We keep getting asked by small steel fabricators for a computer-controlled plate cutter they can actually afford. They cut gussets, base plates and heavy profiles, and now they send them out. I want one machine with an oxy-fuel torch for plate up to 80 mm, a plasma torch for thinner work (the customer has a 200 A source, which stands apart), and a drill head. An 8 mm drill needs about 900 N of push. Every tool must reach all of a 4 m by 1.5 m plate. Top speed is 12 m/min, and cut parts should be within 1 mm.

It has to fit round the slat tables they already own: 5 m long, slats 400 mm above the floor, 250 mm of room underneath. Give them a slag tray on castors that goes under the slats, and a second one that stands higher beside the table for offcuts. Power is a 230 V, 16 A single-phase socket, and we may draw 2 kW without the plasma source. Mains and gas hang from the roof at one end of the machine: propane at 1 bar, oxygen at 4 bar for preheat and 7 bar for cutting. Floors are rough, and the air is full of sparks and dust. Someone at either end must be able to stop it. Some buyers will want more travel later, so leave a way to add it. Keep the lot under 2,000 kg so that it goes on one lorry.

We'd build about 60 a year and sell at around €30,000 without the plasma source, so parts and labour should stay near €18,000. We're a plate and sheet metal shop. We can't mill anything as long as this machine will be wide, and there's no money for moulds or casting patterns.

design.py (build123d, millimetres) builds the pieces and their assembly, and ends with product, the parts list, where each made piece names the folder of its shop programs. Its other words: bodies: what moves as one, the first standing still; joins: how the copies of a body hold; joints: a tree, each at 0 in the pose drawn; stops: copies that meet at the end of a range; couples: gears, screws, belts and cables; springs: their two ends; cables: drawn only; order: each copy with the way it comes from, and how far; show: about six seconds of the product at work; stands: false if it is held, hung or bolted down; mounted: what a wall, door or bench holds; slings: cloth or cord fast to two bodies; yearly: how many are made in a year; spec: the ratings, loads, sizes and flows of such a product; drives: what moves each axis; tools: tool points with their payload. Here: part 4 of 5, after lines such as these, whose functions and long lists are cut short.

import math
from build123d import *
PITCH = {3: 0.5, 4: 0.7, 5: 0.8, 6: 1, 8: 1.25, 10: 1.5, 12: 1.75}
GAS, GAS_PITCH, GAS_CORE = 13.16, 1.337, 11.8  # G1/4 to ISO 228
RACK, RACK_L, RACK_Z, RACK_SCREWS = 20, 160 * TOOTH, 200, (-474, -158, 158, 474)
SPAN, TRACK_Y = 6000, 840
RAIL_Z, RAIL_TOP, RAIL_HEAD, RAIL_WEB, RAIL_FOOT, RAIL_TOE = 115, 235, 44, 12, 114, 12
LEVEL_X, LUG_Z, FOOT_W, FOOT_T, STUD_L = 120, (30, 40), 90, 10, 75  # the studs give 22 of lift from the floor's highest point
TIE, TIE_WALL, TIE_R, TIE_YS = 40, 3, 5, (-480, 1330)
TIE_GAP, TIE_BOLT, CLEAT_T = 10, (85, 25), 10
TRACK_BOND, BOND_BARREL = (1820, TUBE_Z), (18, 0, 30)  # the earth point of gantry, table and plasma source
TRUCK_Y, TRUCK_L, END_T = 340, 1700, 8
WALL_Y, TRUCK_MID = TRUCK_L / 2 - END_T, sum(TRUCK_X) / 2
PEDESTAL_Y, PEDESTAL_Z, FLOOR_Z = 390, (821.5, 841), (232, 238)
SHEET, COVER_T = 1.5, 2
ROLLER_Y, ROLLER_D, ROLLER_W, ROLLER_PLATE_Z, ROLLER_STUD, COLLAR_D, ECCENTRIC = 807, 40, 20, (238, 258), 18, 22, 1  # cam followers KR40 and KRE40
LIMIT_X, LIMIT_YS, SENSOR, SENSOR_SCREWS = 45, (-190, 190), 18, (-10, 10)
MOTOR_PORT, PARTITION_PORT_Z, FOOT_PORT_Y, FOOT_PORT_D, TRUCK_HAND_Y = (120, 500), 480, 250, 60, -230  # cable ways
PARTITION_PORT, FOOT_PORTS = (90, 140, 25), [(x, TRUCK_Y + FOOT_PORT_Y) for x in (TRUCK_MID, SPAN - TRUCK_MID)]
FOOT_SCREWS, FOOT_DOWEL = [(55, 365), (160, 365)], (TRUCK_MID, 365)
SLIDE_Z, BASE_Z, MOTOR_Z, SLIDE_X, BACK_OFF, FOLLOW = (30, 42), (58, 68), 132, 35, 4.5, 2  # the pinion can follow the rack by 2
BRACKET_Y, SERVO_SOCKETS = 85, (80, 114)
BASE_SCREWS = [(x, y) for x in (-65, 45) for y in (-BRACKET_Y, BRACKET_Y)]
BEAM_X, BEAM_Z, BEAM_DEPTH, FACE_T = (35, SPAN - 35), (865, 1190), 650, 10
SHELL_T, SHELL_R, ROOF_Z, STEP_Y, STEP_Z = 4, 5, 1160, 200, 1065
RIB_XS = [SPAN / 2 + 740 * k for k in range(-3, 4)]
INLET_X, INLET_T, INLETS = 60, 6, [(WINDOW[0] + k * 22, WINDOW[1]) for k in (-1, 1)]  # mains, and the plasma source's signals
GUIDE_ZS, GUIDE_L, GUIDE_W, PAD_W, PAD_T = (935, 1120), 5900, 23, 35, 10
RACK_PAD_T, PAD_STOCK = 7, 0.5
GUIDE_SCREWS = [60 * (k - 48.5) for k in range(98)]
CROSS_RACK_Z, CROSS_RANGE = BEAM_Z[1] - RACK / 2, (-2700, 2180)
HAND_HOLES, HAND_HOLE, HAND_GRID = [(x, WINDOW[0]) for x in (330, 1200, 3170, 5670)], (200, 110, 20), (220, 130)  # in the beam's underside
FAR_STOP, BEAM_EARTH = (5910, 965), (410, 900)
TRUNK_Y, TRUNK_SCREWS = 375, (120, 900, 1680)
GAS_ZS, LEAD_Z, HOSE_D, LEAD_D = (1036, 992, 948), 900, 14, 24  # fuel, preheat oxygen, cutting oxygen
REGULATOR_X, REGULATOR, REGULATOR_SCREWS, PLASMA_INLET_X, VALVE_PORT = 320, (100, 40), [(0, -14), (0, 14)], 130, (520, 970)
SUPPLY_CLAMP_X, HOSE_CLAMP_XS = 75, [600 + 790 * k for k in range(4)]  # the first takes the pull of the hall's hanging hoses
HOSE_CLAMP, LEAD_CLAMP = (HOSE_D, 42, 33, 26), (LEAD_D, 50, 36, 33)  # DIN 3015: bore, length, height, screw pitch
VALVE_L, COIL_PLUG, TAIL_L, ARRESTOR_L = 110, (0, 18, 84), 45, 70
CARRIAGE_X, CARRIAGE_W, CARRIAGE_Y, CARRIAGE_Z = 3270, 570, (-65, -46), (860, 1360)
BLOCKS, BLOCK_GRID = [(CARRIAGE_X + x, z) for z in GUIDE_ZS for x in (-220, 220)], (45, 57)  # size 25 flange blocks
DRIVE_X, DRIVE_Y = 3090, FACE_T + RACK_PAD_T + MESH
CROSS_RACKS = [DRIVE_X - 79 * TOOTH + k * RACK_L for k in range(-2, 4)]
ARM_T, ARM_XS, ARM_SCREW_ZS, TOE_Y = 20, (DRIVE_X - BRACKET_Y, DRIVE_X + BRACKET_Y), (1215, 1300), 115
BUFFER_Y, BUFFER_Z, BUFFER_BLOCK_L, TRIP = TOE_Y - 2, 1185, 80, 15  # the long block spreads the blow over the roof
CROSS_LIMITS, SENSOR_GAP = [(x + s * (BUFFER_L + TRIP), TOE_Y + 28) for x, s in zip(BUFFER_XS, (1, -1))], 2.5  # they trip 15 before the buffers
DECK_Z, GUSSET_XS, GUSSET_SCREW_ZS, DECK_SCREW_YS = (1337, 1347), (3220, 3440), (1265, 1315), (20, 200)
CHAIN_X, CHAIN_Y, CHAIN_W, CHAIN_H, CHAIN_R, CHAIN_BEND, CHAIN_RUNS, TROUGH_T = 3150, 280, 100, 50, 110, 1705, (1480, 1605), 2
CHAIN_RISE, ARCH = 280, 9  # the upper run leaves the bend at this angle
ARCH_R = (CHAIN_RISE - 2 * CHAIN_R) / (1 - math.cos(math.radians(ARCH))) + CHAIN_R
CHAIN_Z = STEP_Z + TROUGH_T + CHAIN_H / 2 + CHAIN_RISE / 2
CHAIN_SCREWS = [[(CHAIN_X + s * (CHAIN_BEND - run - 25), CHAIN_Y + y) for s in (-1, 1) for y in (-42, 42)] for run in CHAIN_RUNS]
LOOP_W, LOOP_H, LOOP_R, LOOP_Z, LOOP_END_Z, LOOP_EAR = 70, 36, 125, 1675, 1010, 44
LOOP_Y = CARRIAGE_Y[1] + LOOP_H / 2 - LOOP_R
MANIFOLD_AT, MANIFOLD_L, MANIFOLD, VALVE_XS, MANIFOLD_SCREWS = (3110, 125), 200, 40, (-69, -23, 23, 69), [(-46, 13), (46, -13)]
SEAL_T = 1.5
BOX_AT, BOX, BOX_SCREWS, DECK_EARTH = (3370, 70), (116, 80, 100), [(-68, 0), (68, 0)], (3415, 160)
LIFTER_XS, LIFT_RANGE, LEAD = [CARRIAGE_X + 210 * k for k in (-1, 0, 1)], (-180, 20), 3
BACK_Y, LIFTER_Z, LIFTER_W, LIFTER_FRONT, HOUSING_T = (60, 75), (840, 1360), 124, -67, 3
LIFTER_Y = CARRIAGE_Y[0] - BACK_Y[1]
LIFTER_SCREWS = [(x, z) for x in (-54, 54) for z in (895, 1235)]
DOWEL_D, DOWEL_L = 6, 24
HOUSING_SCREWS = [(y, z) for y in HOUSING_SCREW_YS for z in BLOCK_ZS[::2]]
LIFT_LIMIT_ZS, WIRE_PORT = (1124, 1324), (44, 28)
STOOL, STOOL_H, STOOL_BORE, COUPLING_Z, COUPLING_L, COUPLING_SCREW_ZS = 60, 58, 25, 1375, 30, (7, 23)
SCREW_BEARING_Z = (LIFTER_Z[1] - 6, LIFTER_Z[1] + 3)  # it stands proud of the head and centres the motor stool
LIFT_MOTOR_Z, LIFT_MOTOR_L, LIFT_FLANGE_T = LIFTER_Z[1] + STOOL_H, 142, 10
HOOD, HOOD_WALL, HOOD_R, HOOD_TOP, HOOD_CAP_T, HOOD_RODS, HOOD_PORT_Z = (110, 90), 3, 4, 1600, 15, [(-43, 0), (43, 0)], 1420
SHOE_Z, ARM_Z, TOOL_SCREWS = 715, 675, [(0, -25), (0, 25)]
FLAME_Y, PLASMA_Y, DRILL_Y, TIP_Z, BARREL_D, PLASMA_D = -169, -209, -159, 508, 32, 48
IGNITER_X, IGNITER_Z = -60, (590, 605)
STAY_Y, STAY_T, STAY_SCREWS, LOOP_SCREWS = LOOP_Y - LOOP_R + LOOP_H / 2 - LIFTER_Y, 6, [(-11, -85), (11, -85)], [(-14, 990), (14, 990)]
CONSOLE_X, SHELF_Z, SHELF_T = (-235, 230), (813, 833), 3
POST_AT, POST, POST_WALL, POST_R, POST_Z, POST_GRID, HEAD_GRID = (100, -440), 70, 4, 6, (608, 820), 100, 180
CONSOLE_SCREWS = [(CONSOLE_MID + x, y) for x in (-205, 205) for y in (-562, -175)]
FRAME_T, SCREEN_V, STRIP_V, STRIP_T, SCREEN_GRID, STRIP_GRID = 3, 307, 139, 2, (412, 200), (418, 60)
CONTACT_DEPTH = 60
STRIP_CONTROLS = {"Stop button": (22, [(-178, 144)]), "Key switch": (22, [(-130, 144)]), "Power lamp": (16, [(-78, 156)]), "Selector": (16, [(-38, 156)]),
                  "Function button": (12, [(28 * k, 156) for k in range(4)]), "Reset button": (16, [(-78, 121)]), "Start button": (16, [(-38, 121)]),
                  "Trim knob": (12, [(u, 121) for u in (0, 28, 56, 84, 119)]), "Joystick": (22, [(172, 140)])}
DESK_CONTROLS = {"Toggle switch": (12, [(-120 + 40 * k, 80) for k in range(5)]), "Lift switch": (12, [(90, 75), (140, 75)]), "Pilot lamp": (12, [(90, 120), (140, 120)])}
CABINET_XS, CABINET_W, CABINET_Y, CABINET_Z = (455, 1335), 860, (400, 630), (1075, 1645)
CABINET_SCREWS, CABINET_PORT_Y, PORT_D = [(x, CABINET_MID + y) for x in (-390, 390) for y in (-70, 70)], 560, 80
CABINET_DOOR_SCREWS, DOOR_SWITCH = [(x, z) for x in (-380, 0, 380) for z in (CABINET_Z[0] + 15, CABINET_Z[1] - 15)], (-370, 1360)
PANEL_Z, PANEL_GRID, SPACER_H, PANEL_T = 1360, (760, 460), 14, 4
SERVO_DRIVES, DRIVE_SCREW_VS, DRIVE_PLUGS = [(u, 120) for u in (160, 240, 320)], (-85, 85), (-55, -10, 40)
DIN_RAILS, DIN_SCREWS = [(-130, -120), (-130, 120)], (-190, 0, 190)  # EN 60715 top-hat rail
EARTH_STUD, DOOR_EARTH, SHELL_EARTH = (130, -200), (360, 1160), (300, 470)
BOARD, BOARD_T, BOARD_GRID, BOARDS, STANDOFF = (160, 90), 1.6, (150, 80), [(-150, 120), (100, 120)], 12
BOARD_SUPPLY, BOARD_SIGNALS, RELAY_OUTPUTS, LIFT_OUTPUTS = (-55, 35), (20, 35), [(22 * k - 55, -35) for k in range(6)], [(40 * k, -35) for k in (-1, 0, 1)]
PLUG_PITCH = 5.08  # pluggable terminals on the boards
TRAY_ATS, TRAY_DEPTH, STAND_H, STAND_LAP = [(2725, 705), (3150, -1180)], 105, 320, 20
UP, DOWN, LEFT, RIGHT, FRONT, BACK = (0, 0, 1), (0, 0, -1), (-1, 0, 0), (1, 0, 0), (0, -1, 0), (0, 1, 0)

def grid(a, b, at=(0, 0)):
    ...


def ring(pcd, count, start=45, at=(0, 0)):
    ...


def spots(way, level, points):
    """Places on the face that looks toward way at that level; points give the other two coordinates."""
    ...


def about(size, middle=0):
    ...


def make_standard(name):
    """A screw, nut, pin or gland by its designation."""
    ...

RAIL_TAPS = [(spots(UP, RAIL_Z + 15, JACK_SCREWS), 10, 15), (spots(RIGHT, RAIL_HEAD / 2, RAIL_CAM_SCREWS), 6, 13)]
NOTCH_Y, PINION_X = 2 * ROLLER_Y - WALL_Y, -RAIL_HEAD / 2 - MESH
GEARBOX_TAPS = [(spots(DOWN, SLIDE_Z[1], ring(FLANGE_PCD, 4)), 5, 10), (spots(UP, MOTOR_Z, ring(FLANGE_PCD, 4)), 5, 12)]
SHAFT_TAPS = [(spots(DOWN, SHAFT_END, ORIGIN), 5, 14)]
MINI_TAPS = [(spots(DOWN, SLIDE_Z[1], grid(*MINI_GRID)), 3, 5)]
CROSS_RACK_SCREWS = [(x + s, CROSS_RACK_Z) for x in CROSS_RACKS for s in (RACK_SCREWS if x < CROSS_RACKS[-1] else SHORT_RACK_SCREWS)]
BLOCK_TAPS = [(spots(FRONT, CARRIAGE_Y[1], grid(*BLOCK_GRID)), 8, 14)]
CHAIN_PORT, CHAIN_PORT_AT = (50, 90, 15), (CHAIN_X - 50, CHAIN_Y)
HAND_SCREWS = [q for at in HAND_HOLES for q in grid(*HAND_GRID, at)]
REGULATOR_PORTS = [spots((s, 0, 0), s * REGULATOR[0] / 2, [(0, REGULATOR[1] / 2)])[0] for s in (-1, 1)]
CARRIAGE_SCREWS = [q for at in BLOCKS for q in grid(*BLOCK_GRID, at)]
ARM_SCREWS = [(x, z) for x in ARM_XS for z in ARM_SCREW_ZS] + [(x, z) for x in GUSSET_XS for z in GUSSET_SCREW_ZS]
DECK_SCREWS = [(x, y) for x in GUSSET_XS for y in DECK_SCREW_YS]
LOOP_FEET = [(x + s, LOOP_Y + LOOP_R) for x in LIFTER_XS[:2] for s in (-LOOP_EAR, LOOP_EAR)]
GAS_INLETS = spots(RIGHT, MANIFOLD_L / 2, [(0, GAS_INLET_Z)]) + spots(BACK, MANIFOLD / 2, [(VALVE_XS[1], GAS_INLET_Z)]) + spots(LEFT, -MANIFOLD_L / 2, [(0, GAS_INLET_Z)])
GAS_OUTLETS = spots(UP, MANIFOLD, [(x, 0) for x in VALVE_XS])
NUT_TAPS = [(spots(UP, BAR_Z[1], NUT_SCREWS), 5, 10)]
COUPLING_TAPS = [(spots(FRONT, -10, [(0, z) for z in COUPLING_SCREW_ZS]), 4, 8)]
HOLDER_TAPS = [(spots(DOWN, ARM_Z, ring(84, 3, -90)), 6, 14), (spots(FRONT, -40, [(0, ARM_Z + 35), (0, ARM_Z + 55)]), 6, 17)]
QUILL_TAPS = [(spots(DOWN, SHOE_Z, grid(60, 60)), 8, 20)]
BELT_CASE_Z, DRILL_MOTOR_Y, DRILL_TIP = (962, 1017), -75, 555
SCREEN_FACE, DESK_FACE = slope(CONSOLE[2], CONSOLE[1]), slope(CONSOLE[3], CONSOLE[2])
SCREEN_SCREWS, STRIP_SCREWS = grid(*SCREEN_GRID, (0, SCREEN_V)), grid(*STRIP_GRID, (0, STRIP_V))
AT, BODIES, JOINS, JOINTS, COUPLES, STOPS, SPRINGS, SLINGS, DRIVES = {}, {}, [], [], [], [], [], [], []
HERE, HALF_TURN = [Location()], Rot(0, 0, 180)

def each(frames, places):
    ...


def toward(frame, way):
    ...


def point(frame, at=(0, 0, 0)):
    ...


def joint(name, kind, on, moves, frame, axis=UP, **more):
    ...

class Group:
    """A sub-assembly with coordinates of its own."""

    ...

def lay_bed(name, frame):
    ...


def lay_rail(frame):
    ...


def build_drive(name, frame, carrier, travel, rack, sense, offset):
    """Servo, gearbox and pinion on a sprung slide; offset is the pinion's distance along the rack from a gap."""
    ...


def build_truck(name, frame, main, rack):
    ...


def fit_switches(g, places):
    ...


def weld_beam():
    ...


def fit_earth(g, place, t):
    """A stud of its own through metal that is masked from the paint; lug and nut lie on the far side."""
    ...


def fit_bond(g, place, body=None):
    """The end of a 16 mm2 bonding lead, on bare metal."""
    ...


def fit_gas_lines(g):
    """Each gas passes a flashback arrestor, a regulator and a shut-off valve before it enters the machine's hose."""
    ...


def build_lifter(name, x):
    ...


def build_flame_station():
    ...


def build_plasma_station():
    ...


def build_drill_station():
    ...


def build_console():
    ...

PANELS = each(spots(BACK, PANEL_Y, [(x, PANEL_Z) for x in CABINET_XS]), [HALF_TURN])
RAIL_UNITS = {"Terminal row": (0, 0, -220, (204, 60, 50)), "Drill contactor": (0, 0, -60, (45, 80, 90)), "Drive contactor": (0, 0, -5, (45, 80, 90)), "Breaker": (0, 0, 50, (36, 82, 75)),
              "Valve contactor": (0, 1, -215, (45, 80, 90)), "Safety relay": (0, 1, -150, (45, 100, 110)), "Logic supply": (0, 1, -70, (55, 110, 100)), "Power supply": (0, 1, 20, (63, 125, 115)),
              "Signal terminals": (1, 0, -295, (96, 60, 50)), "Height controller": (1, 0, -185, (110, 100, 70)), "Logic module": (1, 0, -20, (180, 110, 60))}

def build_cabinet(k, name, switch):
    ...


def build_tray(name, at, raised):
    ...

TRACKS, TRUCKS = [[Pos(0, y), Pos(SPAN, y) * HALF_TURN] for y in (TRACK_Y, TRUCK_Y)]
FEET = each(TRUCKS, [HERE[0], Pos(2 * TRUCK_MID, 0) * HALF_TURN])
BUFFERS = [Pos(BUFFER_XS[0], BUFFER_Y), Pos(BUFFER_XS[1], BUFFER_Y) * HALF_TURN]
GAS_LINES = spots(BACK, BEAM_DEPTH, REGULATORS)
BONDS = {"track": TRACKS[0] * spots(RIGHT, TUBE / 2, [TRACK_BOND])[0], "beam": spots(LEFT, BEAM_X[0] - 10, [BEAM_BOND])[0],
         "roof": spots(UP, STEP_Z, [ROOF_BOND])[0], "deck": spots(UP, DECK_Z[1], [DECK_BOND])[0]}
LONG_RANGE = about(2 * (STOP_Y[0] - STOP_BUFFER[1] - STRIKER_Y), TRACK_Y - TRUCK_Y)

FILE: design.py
def build_machine():
    g = Group("machine", "gantry")
    joint("long travel", "slide", "track", "gantry", Pos(0, TRUCK_Y, RAIL_TOP), BACK, range=LONG_RANGE, lifts_off=True)
    joint("cross travel", "slide", "gantry", "carriage", Pos(CARRIAGE_X, -PAD_T, GUIDE_ZS[1]), RIGHT, range=CROSS_RANGE)
    beds = [lay_bed(name, frame) for name, frame in zip(("main", "far"), TRACKS)]
    g.steps += beds[0].steps + beds[1].steps
    for tie, y in zip((g, Group("rear tie", "track")), TIE_YS):
        bar = tie.put("Floor tie", [Pos(SPAN / 2, y, TIE / 2)], UP, 150, "track")
        if tie is not g:  # the low tray rolls out over the rear one
            for turn, way in ((HERE[0], BACK), (HALF_TURN, FRONT)):
                tie.put("Tray ramp", [Pos(TRAY_ATS[0][0], y) * turn], way, weld=bar)
            g.take(tie, UP, 150)
        g.drive_in("Tie bolt", spots(FRONT, y + TIE / 2 - TIE_WALL, [TIE_BOLT, (SPAN - TIE_BOLT[0], TIE_BOLT[1])]), 60, "track")
    fit_bond(g, BONDS["track"], "track")
    tracks = [lay_rail(frame) for frame in TRACKS]
    g.steps += tracks[0].steps + tracks[1].steps
    trucks = [build_truck(name, frame, name == "main", track.racks[1]) for name, frame, track in zip(("main", "far"), TRUCKS, tracks)]
    for truck in trucks:
        g.take(truck, UP, 100)

    g.take(weld_beam(), UP, 100)
    g.drive_in("Foot dowel", each(FEET, spots(UP, PEDESTAL_Z[0] + 2, [FOOT_DOWEL])), 60, press=["Pedestal top-1", "Pedestal top-2"])
    g.drive_in("Foot screw", each(FEET, spots(UP, BEAM_Z[0] - 13, FOOT_SCREWS)), 60)
    g.put("Profile guide", [Pos(SPAN / 2, 0, z) for z in GUIDE_ZS], FRONT)  # the upper is lined up by laser, and the lower gauged from it, as the screws are drawn
    g.drive_in("Guide screw", spots(FRONT, -PAD_T - 15.5, [(SPAN / 2 + x, z) for z in GUIDE_ZS for x in GUIDE_SCREWS]))
    racks = [g.put("Rack" if x < CROSS_RACKS[-1] else "Short rack", [Pos(x, FACE_T + RACK_PAD_T, CROSS_RACK_Z)])[0] for x in CROSS_RACKS]
    g.drive_in("Cross rack screw", spots(FRONT, 0, CROSS_RACK_SCREWS))
    g.drive_in("Buffer", each(BUFFERS, spots(RIGHT, 0, [(0, BUFFER_Z)])))
    fit_switches(g, spots(UP, ROOF_Z, CROSS_LIMITS))
    g.drive_in("Sensor grommet", spots(UP, ROOF_Z, [(x, y + 25) for x, y in CROSS_LIMITS]), snap=["Left beam roof-1", "Right beam roof-1"])
    for name, at in zip(("Mains plug", "Source socket"), INLETS):
        g.drive_in(name, spots(LEFT, INLET_X, [at]), 100)
        g.reach_in("Panel nut M22", spots(RIGHT, INLET_X + INLET_T, [at]), [(HAND_HOLES[0][0] - INLET_X, 0, 0), (0, 0, -200)])
    fit_earth(g, spots(BACK, BEAM_DEPTH, [BEAM_EARTH])[0], SHELL_T)
    fit_bond(g, BONDS["beam"])
    fit_bond(g, BONDS["roof"])
    fit_gas_lines(g)
    way_in = [(0, HAND_HOLES[-1][1] + 20 - BEAM_DEPTH, 0), (HAND_HOLES[-1][0] - FAR_STOP[0], 0, 0), (0, 0, -200)]
    button = g.drive_in("Stop button", spots(BACK, BEAM_DEPTH, [FAR_STOP]))
    g.reach_in("Panel nut M22", spots(FRONT, BEAM_DEPTH - SHELL_T, [FAR_STOP]), way_in)
    g.reach_in("Stop button block", spots(BACK, BEAM_DEPTH, [FAR_STOP]), way_in, clamp=button)
    g.put("Cable trunking", HERE)
    g.drive_in("Panel screw", spots(UP, STEP_Z + 2, [(x, TRUNK_Y) for x in TRUNK_SCREWS]), 90)

    g.body = "carriage"
    for column in (BLOCKS[::2], BLOCKS[1::2]):
        g.put("Guide block", [Pos(x, 0, z) for x, z in column], RIGHT, SPAN - column[0][0])
    g.put("Carriage plate", HERE, FRONT)
    g.drive_in("Block screw", spots(FRONT, CARRIAGE_Y[0] + 10, CARRIAGE_SCREWS))
    g.put("Drive arm", [Pos(x, 0) for x in ARM_XS], UP, 200)
    g.put("Deck gusset", [Pos(x, 0) for x in GUSSET_XS], UP, 200)
    g.drive_in("Arm screw", spots(FRONT, CARRIAGE_Y[0] + 10, ARM_SCREWS))
    drive = build_drive("cross", Pos(DRIVE_X, DRIVE_Y, CROSS_RACK_Z) * Rot(0, 0, -90), "carriage", "cross travel", racks[2], -1, 0)
    g.take(drive, UP, 220)
    g.drive_in("Drive base screw", each([drive.frame], spots(UP, BASE_Z[1], BASE_SCREWS)))
    g.put("Service deck", HERE, UP, 150)
    g.drive_in("Arm screw", spots(UP, DECK_Z[1], DECK_SCREWS))
    manifold = [Pos(*MANIFOLD_AT, DECK_Z[1])]
    g.put("Gas manifold", manifold)
    g.drive_in("Manifold screw", each(manifold, spots(UP, MANIFOLD, MANIFOLD_SCREWS)), 60)
    g.drive_in("Sealing washer", each(manifold, GAS_INLETS + GAS_OUTLETS))
    tails = each(each(manifold, GAS_INLETS), [Pos(0, 0, SEAL_T)])
    g.drive_in("Fuel tail", tails[:1])
    g.drive_in("Hose tail", tails[1:])
    for outlet in each(each(manifold, GAS_OUTLETS), [Pos(0, 0, SEAL_T)]):
        g.step(g.place("Gas valve", [outlet]) + g.place("Valve coil", [outlet]), UP, 130)
    g.put("Junction box", [Pos(*BOX_AT, DECK_Z[1])])
    g.drive_in("Deck screw", each([Pos(BOX_AT)], spots(UP, DECK_Z[1] + 4, BOX_SCREWS)), 120)
    g.drive_in("Earth lug", spots(UP, DECK_Z[1], [DECK_EARTH]))
    g.drive_in("Bracket screw", spots(UP, DECK_Z[1] + 1, [DECK_EARTH]))
    fit_bond(g, BONDS["deck"])
    for name, x, station in zip(("flame", "plasma", "drill"), LIFTER_XS, (build_flame_station, build_plasma_station, build_drill_station)):
        lifter = build_lifter(name, x)
        g.take(lifter, FRONT, 200)
        g.drive_in("Lifter screw", each([lifter.frame], spots(FRONT, BACK_Y[0], LIFTER_SCREWS)), 170)
        g.put("Lifter housing", [lifter.frame], FRONT, 150)
        for s in (-1, 1):
            g.drive_in("Cover screw", each([lifter.frame], spots((s, 0, 0), s * (LIFTER_W / 2 + HOUSING_T), HOUSING_SCREWS)))
        tool, way, screw, places = station()
        g.take(tool, way, 300)
        g.drive_in(screw, each([lifter.frame], places), 110, name + " ram")
    for name, x in zip(("flame ram", "plasma ram"), LIFTER_XS):
        SLINGS.append([g.put("Hose chain", [Pos(x, LOOP_Y, LOOP_Z) * Rot(0, 90, 0)], UP, 700)[0], "carriage", name])
        g.drive_in("Bracket screw", spots(FRONT, LIFTER_Y + STAY_Y - 3, [(x + u, z) for u, z in LOOP_SCREWS]), body=name)
    g.drive_in("Deck screw", spots(UP, DECK_Z[1] + 3, LOOP_FEET))

    g.body = "gantry"
    for turn in (HERE[0], HALF_TURN):
        chain = g.reach_in("Drag chain", [Pos(CHAIN_X, CHAIN_Y, CHAIN_Z) * turn * Pos(-CHAIN_BEND, 0) * Rot(90, 0, 0)], [toward(turn, (-300, 0, 0)), (0, 0, 400)])
        SLINGS.append([*chain, "gantry", "carriage"])
    g.drive_in("Trough screw", spots(UP, STEP_Z + TROUGH_T + 3, CHAIN_SCREWS[0]))
    g.drive_in("Chain screw", spots(UP, DECK_Z[1] + 3, CHAIN_SCREWS[1]), body="carriage")
    for k, (name, switch) in enumerate((("Power", "Main switch"), ("Logic", "Stop button"))):
        cabinet = build_cabinet(k, name, switch)
        g.take(cabinet, UP, 600)
        g.drive_in("Cabinet screw", each([cabinet.frame], spots(UP, CABINET_Z[0] + SHEET, CABINET_SCREWS)))
        g.hang(cabinet.door, [[0, 0, 24], [0, 80, 0]])
        g.drive_in("Cover screw", each([cabinet.frame], spots(BACK, CABINET_Y[1] + SHEET, CABINET_DOOR_SCREWS)))

    post = Group("post", "gantry", Pos(POST_AT))
    tube = post.put("Console post", HERE)
    post.put("Post foot", HERE, DOWN, weld=tube)
    post.put("Post head", HERE, weld=tube)
    g.take(post, UP, 100)
    g.drive_in("Post bolt", spots(UP, POST_Z[0], grid(POST_GRID, POST_GRID, POST_AT)))
    g.put("Console shelf", HERE)
    g.drive_in("Shelf bolt", spots(UP, SHELF_Z[1], grid(HEAD_GRID, HEAD_GRID, POST_AT)))
    g.take(build_console(), UP, 100)
    g.drive_in("Cover screw", spots(DOWN, SHELF_Z[1] - SHELF_T, CONSOLE_SCREWS))

    g.drive_in("Hand hole cover", spots(DOWN, BEAM_Z[0], HAND_HOLES))  # once the cables are drawn in
    g.drive_in("Panel screw", spots(DOWN, BEAM_Z[0] - COVER_T, HAND_SCREWS))
    for name, at in zip(("low tray", "high tray"), TRAY_ATS):
        g.take(build_tray(name, at, name == "high tray"), FRONT, 100)

    for k in (0, 1):
        STOPS.append({"joint": "long travel", "at": LONG_RANGE[k], "between": [f"Striker-{k + 1}", f"Track buffer-{k + 1}"]})
        STOPS.append({"joint": "cross travel", "at": CROSS_RANGE[k], "between": [f"Drive arm-{k + 1}", f"Buffer-{k + 1}"]})
    # each servo drive is limited to the motor's rated 1.27 N m, 1700 N at the pinion; the spring keeps the pinion home to 1970 N
    DRIVES.insert(0, {"joint": "cross travel", "by": drive.motor, "rated": 1000, "peak": 1700, "speed": 200})
    DRIVES.insert(0, {"joint": "long travel", "by": trucks[0].motor, "rated": 2000, "peak": 3400, "speed": 200})  # the sum of both trucks' servos, run in step, of which one is named
    return g


MACHINE = build_machine()


# ================================================================ cables and hoses
CABLES = []  # a cable of several cores is one line, which ends on the face of its plug or terminals
POWER, SIGNAL, EARTH, OXYGEN, FUEL = "black rubber", "grey plastic", "#9ac020 plastic", "#2f6fd0 plastic", "#d8323c plastic"
DUCT_ZS = (1012, 955, 940, 925)  # layers in the beam: to the carriage, to the trucks, between the cabinets, to the sensors


def cable(d, finish, *way):
    """Lays a cable round corner points. A name changes the body; a point's fourth number is its own bend radius."""
    body, corners, through = "gantry", [], []
    for item in way:
        if isinstance(item, str):
            body = item
        else:
            corners.append((body, Vector(*item[:3]), item[3] if len(item) > 3 else 5 * d))
    legs = [b[1] - a[1] for a, b in zip(corners, corners[1:])]
    wanted = [0, *[c[2] * math.tan(math.radians(a.get_angle(b)) / 2) for c, a, b in zip(corners[1:], legs, legs[1:])], 0]
    room = [min(1, leg.length / max(a + b, 1)) for leg, a, b in zip(legs, wanted, wanted[1:])]
    for k, (body, at, _) in enumerate(corners):
        before, after = max(k - 1, 0), min(k, len(legs) - 1)
        for leg, side in ((legs[before].normalized(), -1), (legs[after].normalized(), 1)):
            p = at + leg * side * wanted[k] * min(room[before], room[after])
            if not through or (p - Vector(through[-1][1])).length > 2:
                through.append([body, [round(v, 1) for v in p], [round(v, 3) for v in leg]])
    CABLES.append({"d": d, "finish": finish, "through": through})


def on(frame, *points):
    return [point(frame, p) for p in points]


def terminal(unit, side, along=0, w=25):
    """From a terminal on the top (1) or bottom (-1) of a rail unit into the wireway beside it."""
    cabinet, row, u, size = RAIL_UNITS[unit]
    return on(PANELS[cabinet], *[(u + along, DIN_RAILS[row][1] + side * v, w) for v in (size[1] / 2, 95)])


def board_plug(board, at):
    u, v, side = BOARDS[board][0] + at[0], BOARDS[board][1] + at[1], math.copysign(1, at[1])
    w = STANDOFF - PANEL_T + BOARD_T + 2
    return on(PANELS[1], (u, v, w), (u, v + 45 * side, w))


def drive_plug(drive, k):
    """From a servo drive's motor, encoder or command plug down behind the door."""
    u, v = SERVO_DRIVES[drive][0] - 8, SERVO_DRIVES[drive][1] + DRIVE_PLUGS[k]
    return on(PANELS[0], (u, v, 152), (u, v, 176 + 8 * k), (u, -205 + 12 * drive, 176 + 8 * k))


def to_beam(start, cabinet, x, y, layer, far_x):
    """On from a cabinet through its floor, at x and y from the port's middle, and along the beam."""
    x, y = CABINET_XS[cabinet] + x, CABINET_PORT_Y + y
    return [*start, (x, y, start[-1][2]), (x, y, DUCT_ZS[layer]), (far_x, y, DUCT_ZS[layer])]


def wire(d, finish, start, end):
    cable(d, finish, *start, *end[::-1])


def between_cabinets(d, finish, start, end, y):
    wire(d, finish, to_beam(start, 0, 12, y, 2, RIB_XS[0]), to_beam(end, 1, -12, y, 2, RIB_XS[0])[:-1])


def into_truck(x, y, layer, z):
    y += TRUCK_Y + FOOT_PORT_Y
    return [(x, y, DUCT_ZS[layer]), (x, y, z)]


def round_chain(side, y):
    x, (low, high) = CHAIN_X + side * (CHAIN_BEND + CHAIN_R), about(CHAIN_RISE, CHAIN_Z)
    z = low + CHAIN_R * (1 + math.tan(math.radians(45 - ARCH / 2)))
    return [(x, y, low, CHAIN_R), "carriage", (x, y, z, CHAIN_R), (x - side * (high - z) / math.tan(math.radians(ARCH)), y, high, ARCH_R)]


def to_carriage(start, cabinet, x, y, lane):
    lane, riser = CHAIN_Y + lane, CHAIN_PORT_AT[0]
    way = to_beam(start, cabinet, x, y, 0, RIB_XS[1] + 100) + [(RIB_XS[2] - 100, lane, DUCT_ZS[0]), (riser, lane, DUCT_ZS[0]), (riser, lane, CHAIN_Z - CHAIN_RISE / 2)]
    return way + round_chain(-1, lane)


def box_top(x, y, z):
    return ["carriage", (BOX_AT[0] + x, BOX_AT[1] + y, DECK_Z[1] + BOX[2]), (BOX_AT[0] + x, BOX_AT[1] + y, z)]


def over_lifter(x, top, ram):
    return [(x, LOOP_Y - LOOP_R, top, top - LOOP_Z), ram]


def from_door(cabinet, s):
    """From the switch along the door's cleats, and down beside the hinge, where the lead twists as the door swings."""
    x, y, z = CABINET_XS[cabinet], CABINET_Y[1], DOOR_SWITCH[1] + s
    switch, hinge, behind = x + DOOR_SWITCH[0], x + CABINET_W / 2 - 25 + s, y + SHEET - CONTACT_DEPTH
    return [(switch, behind, z), (switch, behind - 30, z), (switch + 90, behind - 30, z), (switch + 90, y - 7, z), (hinge, y - 7, z), (hinge, y - 7, 1145 - s)]


def to_inlet(k, y=0, z=0):
    return [(INLET_X + x, INLETS[k][0] + y, INLETS[k][1] + z) for x in (110, 30)]


def bond(name, length):
    """From a bonding lug straight out of its barrel."""
    return on(BONDS[name] * Pos(BOND_BARREL), (0, 0, 0), (0, 0, length))


def lay_bonds():
    lane = CHAIN_Y + 34  # the lead from beam to track hangs from the roof and, like the hall's supplies, isn't drawn
    (low, upper), (roof, rise), (deck, over) = about(CHAIN_RISE, CHAIN_Z), bond("roof", 50), bond("deck", 60)
    cable(9, EARTH, roof, rise, (CHAIN_X - 40, lane, rise[2]), (CHAIN_X - 110, lane, rise[2]), (CHAIN_X - 170, lane, low), *round_chain(-1, lane),
          (CHAIN_X - 50, lane, upper), (CHAIN_X - 50, lane, over[2]), over, deck)


def wire_cabinets():
    cable(9, POWER, *to_beam(terminal("Terminal row", -1, 80), 0, 26, 0, 1, 300), *to_inlet(0))
    for s, end in ((4, terminal("Terminal row", 1, -80)), (-4, terminal("Breaker", 1, 10, 50))):
        start = from_door(0, s)
        x, _, z = start[-1]
        wire(6, POWER, [*start, (x, end[1][1], z), (x, *end[1][1:])], end)
    for at, panel, unit in zip(CABINET_XS, PANELS, ("Terminal row", "Signal terminals")):
        wire(3, EARTH, terminal(unit, -1, 45, 10), on(panel, (EARTH_STUD[0] - 6, EARTH_STUD[1], 2), (EARTH_STUD[0] - 40, EARTH_STUD[1], 2)))
        x, y, z = at + DOOR_EARTH[0], CABINET_Y[1] - 2, DOOR_EARTH[1]
        wire(3, EARTH, terminal(unit, -1, -42, 10), [(x, y, z - 6), (x, y, z - 50), (x - 280, y - 30, z - 50), (x - 280, y - 90, z - 50)])  # slack for the door's swing
        x, y, z = at + SHELL_EARTH[0], SHELL_EARTH[1], CABINET_Z[0] + SHEET + 2
        wire(3, EARTH, terminal(unit, -1, -20, 10), [(x, y - 6, z), (x, y - 40, z)])
    x, y, z = BEAM_EARTH[0], BEAM_DEPTH - SHELL_T - 2, BEAM_EARTH[1]
    wire(4, EARTH, to_beam(terminal("Terminal row", -1, 95, 10), 0, -18, 24, 0, x)[:-1], [(x, y, z + 6), (x, y, z + 50)])
    between_cabinets(4, EARTH, terminal("Terminal row", -1, 65, 10), terminal("Signal terminals", -1, 18, 10), -28)
    source = (("Signal terminals", -12), ("Height controller", 0), ("Logic module", -42), ("Safety relay", 18))  # arc start, arc voltage, arc transfer, interlock
    for k, ((unit, along), pin) in enumerate(zip(source, grid(6, 6))):
        cable(4, SIGNAL, *to_beam(terminal(unit, -1, along), RAIL_UNITS[unit][0], 20, 22 - 5 * k, 0, 300), *to_inlet(1, *pin))
    (x, z), y = FAR_STOP, BEAM_DEPTH - CONTACT_DEPTH
    cable(5, SIGNAL, *to_beam(terminal("Safety relay", -1, -18, 85), 0, -16, -26, 2, x - 150), (x, y - 56, z), (x, y, z))
    for k, (frame, (x, z)) in enumerate(zip(GAS_LINES, ring(4.8, 3, 90, VALVE_PORT))):
        plug = point(frame * REGULATOR_PORTS[1] * Pos(0, 0, SEAL_T), COIL_PLUG)
        cable(4, POWER, *to_beam(terminal("Signal terminals", -1, 4 * k + 4), 1, 28, 5 * k - 5, 1, x + 80), (x, CABINET_PORT_Y + 5 * k - 5, z), (x, plug[1] + 20, z),
              (plug[0] + 25, *plug[1:]), plug)
    for k, (unit, side) in enumerate((("Drive contactor", -1), ("Drill contactor", -1), ("Logic supply", 1))):
        wire(4, POWER, terminal("Breaker", side, -6, 15 + 10 * k), terminal(unit, -1, -6, 15 + 10 * k))
    for unit, side, along in (("Drive contactor", 1, -6), ("Drill contactor", 1, 0), ("Logic supply", -1, 6), ("Valve contactor", -1, -18)):
        wire(3, SIGNAL, terminal("Safety relay", -1, along, 60 + along), terminal(unit, side, -12, 60 + along))
    for k, (u, v) in enumerate(SERVO_DRIVES):
        wire(4, POWER, terminal("Drive contactor", 1, 6 * k, 70), on(PANELS[0], (u - 8, v - 78, 100), (u - 8, -8 * k, 100)))
        between_cabinets(5, SIGNAL, drive_plug(k, 2), terminal("Logic module", -1, 80 - 12 * k), 28 - 8 * k)
    between_cabinets(5, POWER, terminal("Logic supply", -1, 15, 75), terminal("Logic module", 1, 80), 4)
    between_cabinets(5, SIGNAL, terminal("Safety relay", -1, -6, 85), from_door(1, 0), -4)
    between_cabinets(4, SIGNAL, terminal("Safety relay", -1, 12, 85), terminal("Logic module", -1, -78), -32)  # stop state
    wire(5, POWER, terminal("Power supply", 1, -10, 90), terminal("Valve contactor", 1, 0, 70))
    between_cabinets(5, POWER, terminal("Valve contactor", -1, 14, 60), terminal("Signal terminals", -1, 42), -12)
    between_cabinets(4, SIGNAL, terminal("Drill contactor", -1, 12, 60), terminal("Signal terminals", -1, 30), -20)
    wire(4, POWER, terminal("Power supply", -1, 20, 55), terminal("Drive contactor", 1, 16, 55))
    wire(4, SIGNAL, terminal("Height controller", 1), terminal("Logic module", 1, -80))
    for k in (0, 1):
        poles = [((BOARD_SUPPLY[0] + s * PLUG_PITCH / 2, BOARD_SUPPLY[1]), terminal("Signal terminals", 1, 42 - 8 * k, 28 + 3 * s)) for s in (-1, 1)]
        for plug, end in (*poles, (BOARD_SIGNALS, terminal("Logic module", 1, 80 * k - 40, 35))):
            start = board_plug(k, plug)
            x, y, z = start[-1]
            wire(3, SIGNAL, [*start, (x, y + 45, z), (x, y + 45, PANEL_Z + 30)], end)
    for k, (board, plug) in enumerate([(0, at) for at in RELAY_OUTPUTS] + [(1, at) for at in LIFT_OUTPUTS]):
        wire(3, POWER, board_plug(board, plug), terminal("Signal terminals", 1, 8 * k - 42, 15))


def wire_console():
    back, low = FRAME_T - 55, SCREEN_V - 109
    for name, (_, points) in STRIP_CONTROLS.items():
        if name == "Reset button":
            continue
        for u, v in points:
            w = -40 if v > STRIP_V else -46
            start = [(u + 2, v + 20, w)] if name == "Stop button" else [(u + 2, v, FRAME_T + STRIP_T - 30), (u + 2, v, w)]
            cable(2.5, SIGNAL, *on(SCREEN_FACE, *start, (u + 2, low, w)))
    for name, (_, points) in DESK_CONTROLS.items():
        for u, v in points:
            u += 3 * (v > 100)
            cable(2.5, SIGNAL, *on(DESK_FACE, (u, v, SHEET - 30), (u, v, -50)), *on(SCREEN_FACE, (u, -40, back - 20), (u, low + 20, back - 20), (u, low + 20, back)))
    data = on(SCREEN_FACE, (60, SCREEN_V, back), (60, SCREEN_V, back - 50))
    stop = on(SCREEN_FACE, *[(*STRIP_CONTROLS["Stop button"][1][0], w) for w in (FRAME_T + STRIP_T - CONTACT_DEPTH, -100)])
    reset = on(SCREEN_FACE, *[(*STRIP_CONTROLS["Reset button"][1][0], w) for w in (FRAME_T + STRIP_T - 30, -100)])
    for d, start, x, end in ((8, data, 6, to_beam(terminal("Logic module", -1, 30), 1, -24, 14, 3, 250)), (5, stop, -6, to_beam(terminal("Safety relay", -1, 6, 85), 0, -26, 0, 3, 250)),
                             (4, reset, -1, to_beam(terminal("Safety relay", -1, -12, 85), 0, -26, -8, 3, 250))):
        x, y = POST_AT[0] + x, POST_AT[1]
        wire(d, SIGNAL, [*start, (x, y + 130, 885), (x, y, 885), (x, y, PARTITION_PORT_Z - 30)], end + into_truck(x, -12, 3, PARTITION_PORT_Z - 30))


def wire_travel():
    upper = CHAIN_Z + CHAIN_RISE / 2
    for k, (finish, socket) in enumerate(zip((POWER, SIGNAL), SERVO_SOCKETS)):
        y, z = MOTOR_PORT[0] + 10 * k - 5, RACK_Z + MOTOR_Z + socket
        for n, (frame, far_x) in enumerate(zip(TRUCKS, (250, SPAN - 250))):
            end = on(frame, (TRUCK_MID + 10 * k, y, MOTOR_PORT[1]), (-15, y, MOTOR_PORT[1]), (PINION_X, y, z), (PINION_X, 44, z))
            cable(6, finish, *to_beam(drive_plug(n, k), 0, 12 * n - 12, 20 + 8 * k, 1, far_x), *into_truck(end[0][0], 10 * k, 1, MOTOR_PORT[1]), *end)
        lane, x, z = 9 * k - 30, DRIVE_X + 120 + 10 * k, CROSS_RACK_Z + MOTOR_Z + socket
        cable(6, finish, *to_carriage(drive_plug(2, k), 0, 0, 8 * k - 18, lane), (CHAIN_X - 60, CHAIN_Y + lane, upper), (x, 215, z), (x, DRIVE_Y, z), (DRIVE_X + 44, DRIVE_Y, z))
    for k, side in enumerate((-1, 1)):
        y, z, top = 4 * side, FLOOR_Z[0] - 12, 300 - 5 * side
        for n, (frame, far_x) in enumerate(zip(TRUCKS, (250, SPAN - 250))):
            start = on(frame, (LIMIT_X, LIMIT_YS[k] - 18 * side, z), (LIMIT_X, y, z), (TRUCK_MID, y, z), (TRUCK_MID, y, top))
            end = to_beam(terminal("Logic module", -1, 18 - 12 * k + 24 * n), 1, 44 * n - 24, 5 - 5 * k - 22 * n, 3, far_x)
            wire(3, SIGNAL, start, end + into_truck(FOOT_PORTS[n][0] + 30 * n - 15, 8 + 4 * side, 3, top))
        x, y = CROSS_LIMITS[k]
        start = [(x, y + SENSOR / 2, ROOF_Z + 14), (x, y + 25, ROOF_Z + 14), (x, y + 25, DUCT_ZS[3])]
        wire(3, SIGNAL, start, to_beam(terminal("Logic module", -1, -6 - 12 * k), 1, 24 * side, -10, 3, x))


def wire_carriage():
    upper, back = CHAIN_Z + CHAIN_RISE / 2, BOX_AT[1] + BOX[1] / 2
    feeds = [(terminal("Drill contactor", -1, -16, 60), 0), (terminal("Signal terminals", -1, -30), 1), (terminal("Signal terminals", -1), 1), (terminal("Logic module", -1, -60), 1)]
    for k, (start, cabinet) in enumerate(feeds):
        lane, x = 10 * k - 10, BOX_AT[0] + 18 * k - 36
        cable(7, POWER, *to_carriage(start, cabinet, 6 * cabinet, 8 * k - 2, lane), (CHAIN_X - 50 + 8 * k, CHAIN_Y + lane, upper), (CHAIN_X - 30 + 8 * k, 184 + 8 * k, upper),
              (x, 184 + 8 * k, upper), (x, back, upper))
    (x, y), z = DECK_EARTH, DECK_Z[1] + 2
    cable(3, EARTH, "carriage", (x, back, z + 10), (x, back + 10, z + 10), (x, y - 16, z), (x, y - 6, z))
    for k, x in enumerate(VALVE_XS):
        plug = (MANIFOLD_AT[0] + x, MANIFOLD_AT[1] + COIL_PLUG[1])
        cable(4, POWER, *box_top(-45, 30 - 8 * k, 1550 - 8 * k), (MANIFOLD_AT[0] + 130, plug[1], 1550 - 8 * k), (*plug, 1550 - 8 * k), (*plug, DECK_Z[1] + MANIFOLD + SEAL_T + COIL_PLUG[2]))
    for k, x in enumerate(LIFTER_XS):
        (u, v), lifter, top = WIRE_PORT, Pos(x, LIFTER_Y), HOOD_TOP - 15
        ends = [(4, v, HOOD_PORT_Z + 3, [(36, v, HOOD_PORT_Z + 3), (36, v, top), (0, 0, top), (0, 0, LIFT_MOTOR_Z + LIFT_MOTOR_L)])]
        for side, z in zip((1, -1), LIFT_LIMIT_ZS):
            sensor = (14, BACK_Y[0] - SENSOR / 2)
            ends.append((3, v + 2 * side, HOOD_PORT_Z - 3, [(u, v + 2 * side, HOOD_PORT_Z - 3), (u, v + 2 * side, z + 40 * side), (*sensor, z + 40 * side), (*sensor, z + side * SENSOR / 2)]))
        if k == 2:  # the feed motor's encoder
            ends.append((3, v - 5, HOOD_PORT_Z + 2, [(36, v - 5, HOOD_PORT_Z + 2), (36, v - 5, top), (0, -5, top), (0, -5, LIFT_MOTOR_Z + LIFT_MOTOR_L)]))
        for n, (d, y, z, end) in enumerate(ends):
            cable(d, "white plastic", *box_top(25 * k - 25, 7 * n - 28, 1490 + 5 * n), *on(lifter, (85 + 5 * n, 155, 1490 + 5 * n), (85 + 5 * n, y, z), *end))
    x, y = LIFTER_XS[0] - 22, LIFTER_Y + FLAME_Y
    cable(4, "orange plastic", *box_top(-45, -20, 1600), (x, 60, 1680, 60), (x, 40, 1820, 100), *over_lifter(x, 1820, "flame ram"), (x, LOOP_Y - LOOP_R, 900),
          (LIFTER_XS[0] + IGNITER_X, y + 30, 800), (LIFTER_XS[0] + IGNITER_X, y + 30, 705), (LIFTER_XS[0] + IGNITER_X, y + 8, 705))
    x, y = LIFTER_XS[1] + 20, LIFTER_Y + PLASMA_Y + 24
    cable(4, POWER, *box_top(-25, 10, 1600), (x, 40, 1820, 100), *over_lifter(x, 1820, "plasma ram"), (x, LOOP_Y - LOOP_R, 900), (x, y, 800), (x, y, ARM_Z + 68))
    x, y = LIFTER_XS[2] + 20, LIFTER_Y + DRILL_Y + DRILL_MOTOR_Y - 87
    cable(7, SIGNAL, *box_top(45, 20, 1490), (x + 110, BOX_AT[1] + 20, 1490), (x + 110, CARRIAGE_Y[0] - 60, 1300), (x + 110, CARRIAGE_Y[0] - 60, 1050, 70), "drill ram",
          (x + 110, y + 190, 1050, 70), (x + 110, y + 190, 1240), (x + 70, y, 1240), (x, y, 1240), (x, y, BELT_CASE_Z[1] + 145))


def lay_hoses():
    (low, upper), (mx, my) = about(CHAIN_RISE, CHAIN_Z), MANIFOLD_AT

    def feed(start, clamp, x, lane, rise_x, radius=45):
        """Along the beam's back, over its step at x, and round the right chain."""
        y, z, lane = BEAM_DEPTH + clamp[2] / 2, start[2], CHAIN_Y + lane
        return [start, (start[0] + 25, *start[1:]), (HOSE_CLAMP_XS[0] - 40, y, z), (x, y, z, radius), (x, y, low + 55, radius), (x, CHAIN_Y + 160, low), (x, lane, low, radius),
                *round_chain(1, lane), (rise_x, lane, upper, radius)]

    for k, (finish, frame, inlet, top) in enumerate(zip((FUEL, OXYGEN, OXYGEN), GAS_LINES, GAS_INLETS, (1490, 1470, 1500))):
        valve, lane, x = point(frame * REGULATOR_PORTS[1], (0, 0, SEAL_T + VALVE_L)), 16 * k - 32, CHAIN_X + 48 - 16 * k
        tail, turn = on(Pos(*MANIFOLD_AT, DECK_Z[1]) * inlet, (0, 0, SEAL_T + TAIL_L), (0, 0, SEAL_T + TAIL_L + 45))
        cable(HOSE_D, finish, *feed(valve, HOSE_CLAMP, CHAIN_X + lane + 16, lane, x), (x, CHAIN_Y + lane, top, 45), (*turn[:2], top, 45), (*turn, 45), tail)
    x, y, inlet = LIFTER_XS[1], LIFTER_Y + PLASMA_Y, (PLASMA_INLET_X + REGULATOR[0] / 2, BEAM_DEPTH + REGULATOR[1] / 2, LEAD_Z)
    cable(LEAD_D, POWER, *feed(inlet, LEAD_CLAMP, CHAIN_X + 40, 24, CHAIN_X, 80), (CHAIN_X, CHAIN_Y + 24, 1490, 80), (x, 340, 1640), (x, 340, 1890, 200), *over_lifter(x, 1890, "plasma ram"),
          (x, LOOP_Y - LOOP_R, 985), (x, y, 885), (x, y, 842))
    x, y = LIFTER_XS[0], LIFTER_Y + FLAME_Y
    unions = sorted(ring(26, 3, 90, (x, y)))
    for k, finish in enumerate((OXYGEN, OXYGEN, FUEL, FUEL)):
        lane, valve = x + 11.5 * k - 14, (mx + VALVE_XS[k], my)
        end = [(lane, LOOP_Y - LOOP_R, 1020), (*unions[k], 985), (*unions[k], 965)] if k < 3 else [
            (lane, LOOP_Y - LOOP_R, 900), (x - 30, LOOP_Y - LOOP_R, 850), (x + IGNITER_X, y, 800), (x + IGNITER_X, y, 745)]
        cable(11, finish, "carriage", (*valve, DECK_Z[1] + MANIFOLD + SEAL_T + VALVE_L), (*valve, 1570), (lane, 20, 1640), (lane, 20, 1835, 135), *over_lifter(lane, 1835, "flame ram"), *end)


for harness in (lay_bonds, wire_cabinets, wire_console, wire_travel, wire_carriage, lay_hoses):
    harness()

# ================================================================ materials and bought parts
STEEL, C45, DC01, ALLOY, SHEET_ALLOY = "mild steel S235", "steel C45", "steel DC01", "aluminium 6061-T6", "aluminium 5052-H32"
BLUE, BLACK, GREY, PRIMER = "#1490e8 paint", "#1d2022 paint", "#5c5854 paint", "#7a4a38 paint"
SERVO = "AC servo motor 230 V 400 W, 1.27 N m, 60 flange, with encoder"
GEARBOX = "planetary gearbox size 60, 30:1, 55 N m, keyed 16 k6 x 30 shaft, 2800 N radial at its middle"
LIFT_MOTOR = "DC gear motor 24 V 40 W, 6:1, 500 rpm"
FEED_MOTOR = "DC gear motor 24 V 40 W, 14:1, 215 rpm, with encoder"
ROLLER, ECCENTRIC_ROLLER = "sealed cam follower KR40, 15 kN static", "sealed cam follower KRE40 with eccentric collar, 15 kN static"
LEAD_SCREW = "lead screw Tr14x3 with machined end and bronze flange nut"
VALVE = "in-line solenoid gas valve G1/4, 24 V 6 W, normally closed, with hose barb and ear clip"
FLAME_TORCH, PLASMA_TORCH = "oxy-fuel machine torch, 32 barrel, with nozzle", "liquid-cooled plasma machine torch 200 A, with nozzle and lead set"
DRILL_HEAD = "belt-driven drilling head with motor 230 V 370 W, thermal cut-out and collet clamp"
CONTROLLER = "fanless cutting controller with 17.3 inch touch screen, 24 V 30 W"

STANDARD = {
    "Levelling nut": "ISO4032 M12", "Levelling screw": f"ROD M12x{STUD_L}", "Clamp bolt": "ISO4017 M10x40", "Adjusting screw": "ISO4017 M8x50",
    "Long rack screw": "ISO4762 M6x45", "Stop screw": "ISO4017 M12x30", "Cam screw": "ISO4762 M6x40", "Slide rail screw": "ISO4762 M3x12",
    "Slide block screw": "ISO4762 M3x16", "Gearbox screw": "ISO4762 M5x20", "Pinion screw": "ISO10642 M5x16", "Servo screw": "ISO4762 M5x16",
    "Spring rod": "ROD M8x72", "Spring nut": "ISO4035 M8", "Spring lug screw": "ISO4762 M5x20", "Mesh nut": "ISO7040 M8",
    "Axle screw": "ISO4762 M8x25", "Wheel cap screw": "ISO4762 M5x12", "Axle end screw": "ISO4762 M10x20", "Jack screw": "ISO4017 M10x30",
    "Scraper screw": "ISO4762 M6x12", "Drive base screw": "ISO4762 M8x25", "Cover screw": "ISO7380 M5x10", "Switch screw": "ISO4762 M3x20",
    "Block screw": "ISO4762 M8x20", "Bar screw": "ISO4762 M8x25", "Lead nut screw": "ISO4762 M5x20", "Bearing nut": "ISO4035 M10x0.75",
    "Lift motor screw": "ISO4762 M5x80", "Block dowel": f"ISO2338 {DOWEL_D}x{DOWEL_L}", "Coupling screw": "ISO4026 M4x6", "Hood rod": "ROD M5x270",
    "Hood nut": "ISO7040 M5", "Stay screw": "ISO4762 M6x16", "Igniter screw": "ISO4026 M6x10", "Flame arm screw": "ISO4762 M8x100",
    "Holder screw": "ISO4762 M6x30", "Torch screw": "ISO4026 M6x16", "Plasma arm screw": "ISO4762 M8x80", "Drill arm screw": "ISO4762 M8x40",
    "Clinch nut": "CLINCH M5", "Controller screw": "ISO4762 M4x10", "Strip screw": "ISO7380 M3x10", "Strip nut": "ISO4032 M3",
    "Panel screw": "ISO7380 M4x6", "Servo drive screw": "ISO7380 M4x8", "Earth screw": "ISO7380 M5x12", "Board standoff": "STANDOFF M3x12",
    "Board screw": "ISO7380 M3x6", "Foot dowel": "ISO2338 10x40", "Foot screw": "ISO4762 M12x30", "Guide screw": "ISO4762 M6x25",
    "Cross rack screw": "ISO10642 M6x25", "Valve gland": "GLAND M16", "Arm screw": "ISO4762 M8x25", "Manifold screw": "ISO4762 M5x50",
    "Deck screw": "ISO4762 M5x12", "Lifter screw": "ISO4762 M8x30", "Chain screw": "ISO4762 M6x12", "Cabinet screw": "ISO7380 M8x10",
    "Post bolt": "ISO7380 M8x20", "Shelf bolt": "ISO7380 M8x12", "Trough screw": "ISO4762 M6x16", "Bracket screw": "ISO4762 M5x10",
    "Castor nut": "ISO7040 M10", "Earth nut": "ISO7040 M5", "Adjusting nut": "ISO4032 M8", "Tie bolt": "ISO4762 M10x16",
    "Bond screw": "ISO4017 M8x12", "Inlet screw": "ISO4762 M5x45", "Hose clamp screw": "ISO4762 M6x40", "Drill bar screw": "ISO4762 M12x40",
}


def bought(name, finish, material, grams, threads=()):
    return {"bought": name, "finish": finish, "material": material, "grams": grams, "threads": list(threads)}


def thread(d, pitch, z0, z1, male=True):
    return {"male": male, "d": d, "pitch": pitch, "from": [0, 0, z0], "to": [0, 0, z1]}


def taps(rows):
    return [{"male": False, "d": m, "pitch": PITCH[m], "from": point(at), "to": point(at, (0, 0, -depth))} for places, m, depth in rows for at in places]


def copies(name, piece=None):
    piece = make_standard(STANDARD[name]) if piece is None else piece
    return [place * piece for place in AT[name]]


REGULATOR_THREADS = [{"male": False, "d": GAS, "pitch": GAS_PITCH, "from": point(at), "to": point(at, (0, 0, -12))} for at in REGULATOR_PORTS]
MADE = [
    (STEEL, PRIMER, ["Track tube", "Levelling lug", "Backing plate", "Foot plate", "Packing strip", "Tie cleat"]),
    (STEEL, "grey paint", ["Floor tie", "Tray ramp"]),
    (STEEL, "zinc steel", ["Rail clamp", "Limit cam", "Wheel cap", "Axle washer", "Stop block", "Power panel", "Logic panel"]),
    (C45, "steel", ["Rack", "Short rack"]),
    (C45, "blackened steel", ["Pinion", "Axle"]),
    ("alloy steel 42CrMo4", "steel", ["Wheel"]),
    (STEEL, BLUE, ["Wheel wall", "Truck wall", "Wheel seat", "Truck floor", "Truck partition", "Truck deck", "Post deck", "Pedestal top",
        "Truck end", "Cover lug", "Roller plate", "Drive bracket", "Beam floor", "Beam face", "Beam rib", "Left beam roof",
        "Middle beam roof", "Right beam roof", "Beam end", "Beam foot", "Buffer block", "Cabinet pad", "Chain trough", "Chain pad",
        "Hand hole cover", "Console post", "Post foot", "Post head", "Console shelf", "Striker"]),
    (STEEL, "steel", ["Guide pad", "Rack pad"]),
    (STEEL, BLACK, ["Inlet plate", "Chain stay", "Pan", "Pan end", "Stand", "Stand end", "Pan ledge"]),
    (STEEL, "blackened steel", ["Drive base", "Drive plate", "Spring lug", "Drive arm", "Yoke", "Drill yoke", "Drill arm"]),
    ("spring steel", "blackened steel", ["Mesh spring"]),
    (DC01, BLACK, ["Truck cover", "Pinion guard", "Console shell", "Console floor", "Console left side", "Console right side", "Console door", "Desk plate"]),
    (DC01, GREY, ["Cabinet shell", "Cabinet side", "Cabinet door", "Panel bearer"]),
    (ALLOY, BLACK, ["Carriage plate", "Bush block", "Drill bush block", "Lifter head", "Motor hood"]),
    (SHEET_ALLOY, "#2c343c paint", ["Lifter housing"]),
    (ALLOY, "aluminium", ["Deck gusset", "Service deck", "Lifter back", "Motor stool", "Hood cap", "Lifter shoe", "Tool spacer", "Flame clamp",
        "Igniter bracket", "Plasma arm"]),
    (SHEET_ALLOY, "aluminium", ["Screen frame"]),
    ("alloy steel 42CrMo4", "zinc steel", ["Rail scraper"]),
    (SHEET_ALLOY, "#3c4488 paint", ["Key strip"]),
    ("hardened shaft steel", "steel", ["Lifting bar", "Drill bar"]),
    ("brass C360", "brass", ["Gas manifold"]),
    ("FR4", "green plastic", ["Relay board", "Lift board"]),
]
PIECES = {
    **{name: {"folder": name.lower().replace(" ", "_"), "material": material, "finish": finish} for material, finish, names in MADE for name in names},
    **{name: {"bought": size} for name, size in STANDARD.items()},
    **{name: {"bought": STANDARD[name], "finish": "blackened steel"} for name in ("Guide screw", "Cross rack screw", "Scraper screw", "Cover screw", "Post bolt")},
    "Wheel bearing": {"bought": "BEARING 6205"}, "Wheel bearing inner ring": {"bought": "BEARING 6205"},
    "Side roller": bought(ROLLER, "steel", "steel", 85), "Side roller stud": bought(ROLLER, "steel", "steel", 160, [thread(ROLLER_STUD, 1.5, 39, 58)]),
    "Eccentric roller": bought(ECCENTRIC_ROLLER, "steel", "steel", 85), "Eccentric roller stud": bought(ECCENTRIC_ROLLER, "steel", "steel", 175, [thread(ROLLER_STUD, 1.5, 39, 58)]),
    "Roller nut": bought("thin nut ISO 8675 M18 x 1.5", "zinc steel", "steel", 27, [thread(ROLLER_STUD, 1.5, 0, 9, False)]),
    "Screw bearing": {"bought": "BEARING 6200"}, "Screw bearing inner ring": {"bought": "BEARING 6200"},
    "Diamond pin": bought("hardened diamond locating pin 6 x 24, p6 shank, f7 head", "steel", "steel", 4),
    "Rail": bought("machined gantry rail, 32 kg/m, drilled for its rack", "steel", "steel", 121000, taps(RAIL_TAPS)),
    "Slide rail": bought("miniature profile rail MGN15, 100 long", "steel", "steel", 106),
    "Slide block": bought("miniature linear guide block MGN15C", "steel", "steel", 60, taps(MINI_TAPS)),
    "Gearbox": bought(GEARBOX, "aluminium", "steel", 1100, taps(GEARBOX_TAPS)),
    "Gearbox output": bought(GEARBOX, "steel", "steel", 420, taps(SHAFT_TAPS)),
    "Gearbox input": bought(GEARBOX, "steel", "steel", 120),
    "Servo motor": bought(SERVO, "grey paint", "steel", 1000),
    "Servo rotor": bought(SERVO, "steel", "steel", 360),
    "Shaft key": bought("parallel key DIN 6885 A 5 x 5 x 22", "steel", "steel", 4),
    "Pinion washer": bought("countersunk shaft-end washer 22 x 3.5 for M5", "blackened steel", "steel", 9),
    "Spring washer": bought("large washer ISO 7093, 8.4 x 24 x 2", "zinc steel", "steel", 6),
    "Limit switch": bought("inductive block sensor 18 x 18 x 36, 24 V, 5 mm range, normally closed", "yellow plastic", "ABS", 25),
    "Profile guide": bought("profile rail HGR25, holes at 60", "steel", "steel", 18500),
    "Guide block": bought("linear guide flange block HGW25CC", "steel", "steel", 590, taps(BLOCK_TAPS)),
    "Buffer": bought("rubber buffer 40 x 30, 70 Shore A, with M8 stud", "black rubber", "rubber", 65, [thread(8, 1.25, 0, -10)]),
    "Track buffer": bought("rubber buffer 40 x 30, 70 Shore A, with M8 stud", "black rubber", "rubber", 65, [thread(8, 1.25, 0, -10)]),
    "Inlet union": bought("oxygen flashback arrestor, inlet G1/4 right-hand to EN 560", "brass", "brass", 150, [thread(GAS, GAS_PITCH, 0, -10)]),
    "Fuel inlet": bought("fuel gas flashback arrestor with G1/4 stud, hose nipple G3/8 left-hand to EN 560", "brass", "brass", 160, [thread(GAS, GAS_PITCH, 0, -10)]),
    "Oxygen regulator": bought("oxygen line regulator G1/4, 0 to 10 bar, with gauge", "brass", "brass", 1100, REGULATOR_THREADS),
    "Fuel regulator": bought("propane line regulator G1/4, 0 to 1.5 bar, with gauge", "brass", "brass", 1100, REGULATOR_THREADS),
    "Hose clamp": bought("pipe clamp DIN 3015 for 14", "black plastic", "PA6", 30),
    "Lead clamp": bought("pipe clamp DIN 3015 for 24", "black plastic", "PA6", 35),
    "Bond lug": bought("angled earth terminal lug 16 mm2, M8", "copper", "copper", 20),
    "Hinge pin": bought("weld-on lift-off hinge 60, pin half", GREY, "steel", 38),
    "Hinge eye": bought("weld-on lift-off hinge 60, socket half", GREY, "steel", 29),
    "Cable cleat": bought("self-adhesive cable tie mount 25 with tie", "white plastic", "PA6 V0", 3),
    "Plasma inlet": bought("torch lead coupling 200 A in an insulating shell, for electrode, pilot arc, air, coolant flow and return", "black plastic", "PBT-GF30 V0", 350),
    "Cable trunking": bought("slotted cable trunking 36 x 65", "#3f8fd0 plastic", "PVC", 800),
    "Drag chain": bought("drag chain 50 x 100, R110, with end brackets and tie combs", "black plastic", "PA6", 5200),
    "Hose chain": bought("drag chain 36 x 70, R125, with end brackets and tie combs", "black plastic", "PA6", 1200),
    "Gas valve": bought(VALVE, "brass", "brass", 260, [thread(GAS, GAS_PITCH, 0, -10)]),
    "Valve coil": bought(VALVE, "black plastic", "PA6", 130),
    "Hose tail": bought("oxygen hose union G1/4 right-hand to EN 560, with check valve and crimped tail", "brass", "brass", 55, [thread(GAS, GAS_PITCH, 0, -10)]),
    "Fuel tail": bought("fuel hose union with G1/4 stud, nut G3/8 left-hand to EN 560, check valve and crimped tail", "brass", "brass", 65, [thread(GAS, GAS_PITCH, 0, -10)]),
    "Junction box": bought("junction box IP65 with keyed sockets", "light grey plastic", "ABS V0", 450),
    "Guide bush": bought("sintered bronze bush ISO 2795, 20 x 26 x 32", "bronze", "sintered bronze", 46),
    "Drill bush": bought("sintered bronze bush ISO 2795, 40 x 46 x 32", "bronze", "sintered bronze", 87),
    "Coupling": bought("Oldham coupling 20 x 30, bores 8, 3 N m", "aluminium", "aluminium", 20, taps(COUPLING_TAPS)),
    "Lead screw": bought(LEAD_SCREW, "steel", "steel", 290, [thread(10, 0.75, SCREW_BEARING_Z[1] - 1, COUPLING_Z - 2)]),
    "Lead nut": bought(LEAD_SCREW, "bronze", "bronze", 140, taps(NUT_TAPS)),
    "Lift motor": bought(LIFT_MOTOR, "zinc steel", "steel", 1250),
    "Feed motor": bought(FEED_MOTOR, "zinc steel", "steel", 1350),
    "Feed motor shaft": bought(FEED_MOTOR, "steel", "steel", 30),
    "Lift motor shaft": bought(LIFT_MOTOR, "steel", "steel", 30),
    "Hood grommet": bought("rubber grommet 20", "black rubber", "rubber", 2),
    "Console grommet": bought("rubber grommet 40", "black rubber", "rubber", 4),
    "Cabinet grommet": bought("rubber grommet 80", "black rubber", "rubber", 8),
    "Bellows": bought("pleated bellows 120 x 100, spark-proof fabric with adhesive end flanges", "black fabric", "fabric", 120),
    "Drill bellows": bought("pleated bellows 132 x 82, spark-proof fabric with adhesive end flanges", "black fabric", "fabric", 125),
    "Hood sleeve": bought("pleated sleeve 121 x 101, spark-proof fabric with an adhesive end flange", "black fabric", "fabric", 110),
    "Flame torch": bought(FLAME_TORCH, "brass", "brass", 1500),
    "Flame nozzle": bought(FLAME_TORCH, "copper", "copper", 45),
    "Clamp knob": bought("star knob 50 with M8 x 45 stud", "aluminium", "aluminium", 120, [thread(8, 1.25, 0, -45)]),
    "Igniter": bought("pilot burner with spark igniter 24 V 5 W", "brass", "brass", 190),
    "Plasma holder": bought("magnetic breakaway torch holder with collision switch", "aluminium", "aluminium", 850, taps(HOLDER_TAPS)),
    "Plasma torch": bought(PLASMA_TORCH, "#93a67e plastic", "phenolic laminate", 1100),
    "Plasma nozzle": bought(PLASMA_TORCH, "copper", "copper", 260),
    "Drill quill": bought(DRILL_HEAD, "#3cb45a paint", "cast iron", 7500, taps(QUILL_TAPS)),
    "Drill belt case": bought(DRILL_HEAD, "#8d979c paint", "aluminium", 2400),
    "Drill motor": bought(DRILL_HEAD, "#9a9a96 paint", "aluminium", 7000),
    "Drill spindle": bought(DRILL_HEAD, "steel", "steel", 1700),
    "Drill bit": bought("twist drill DIN 338, 8 x 117, HSS", "steel", "steel", 40),
    "Controller": bought(CONTROLLER, "black plastic", "aluminium", 4200, taps([(spots(DOWN, 0, SCREEN_SCREWS), 4, 7)])),
    "Screen": bought(CONTROLLER, "#eeeaf4 plastic", "glass", 310),
    "Stop button": bought("emergency stop button 40, latching", "red plastic", "PA6 V0", 60, [thread(22, 1, 0, -12)]),
    "Key switch": bought("key switch 22", "chrome", "PA6 V0", 60, [thread(22, 1, 0, -12)]),
    "Power lamp": bought("signal lamp 16, 24 V 0.5 W", "orange plastic", "PA6 V0", 12, [thread(16, 1, 0, -12)]),
    "Selector": bought("selector switch 16", "black plastic", "PA6 V0", 16, [thread(16, 1, 0, -12)]),
    "Function button": bought("push button 12", "chrome", "PA6 V0", 10, [thread(12, 1, 0, -12)]),
    "Reset button": bought("push button 16", "white plastic", "PA6 V0", 14, [thread(16, 1, 0, -12)]),
    "Start button": bought("push button 16", "white plastic", "PA6 V0", 14, [thread(16, 1, 0, -12)]),
    "Trim knob": bought("potentiometer 10k with knob", "black plastic", "PA6 V0", 16, [thread(12, 1, 0, -12)]),
    "Joystick": bought("four-way jog switch 22", "black plastic", "PA6 V0", 85, [thread(22, 1, 0, -12)]),
    "Toggle switch": bought("toggle switch 12", "chrome", "PA6 V0", 20, [thread(12, 1, 0, -12)]),
    "Lift switch": bought("raise and lower switch 12", "light grey plastic", "PA6 V0", 22, [thread(12, 1, 0, -12)]),
    "Pilot lamp": bought("signal lamp 12, 24 V 0.3 W", "chrome", "PA6 V0", 8, [thread(12, 1, 0, -12)]),
    "Main switch": bought("lockable handle for a rotary main switch 230 V 25 A", "red plastic", "PA6 V0", 60, [thread(22, 1, 0, -12)]),
    "Panel nut M12": bought("panel nut M12 x 1", "zinc steel", "steel", 3, [thread(12, 1, 0, 4, False)]),
    "Panel nut M16": bought("panel nut M16 x 1", "zinc steel", "steel", 4, [thread(16, 1, 0, 4, False)]),
    "Panel nut M22": bought("panel nut M22 x 1", "zinc steel", "steel", 5, [thread(22, 1, 0, 4, False)]),
    "Top hat rail": bought("top-hat rail 35 x 7.5, 440 long", "zinc steel", "steel", 150),
    "Terminal row": bought("row of terminals with earth bar, 32 A, with rail clip", "grey plastic", "PC V0", 420),
    "Drill contactor": bought("contactor 9 A, coil 24 V 3 W, with rail clip", "light grey plastic", "PC V0", 340),
    "Drive contactor": bought("three-pole contactor 18 A with mirror contact, coil 24 V 3 W, with rail clip", "light grey plastic", "PC V0", 360),
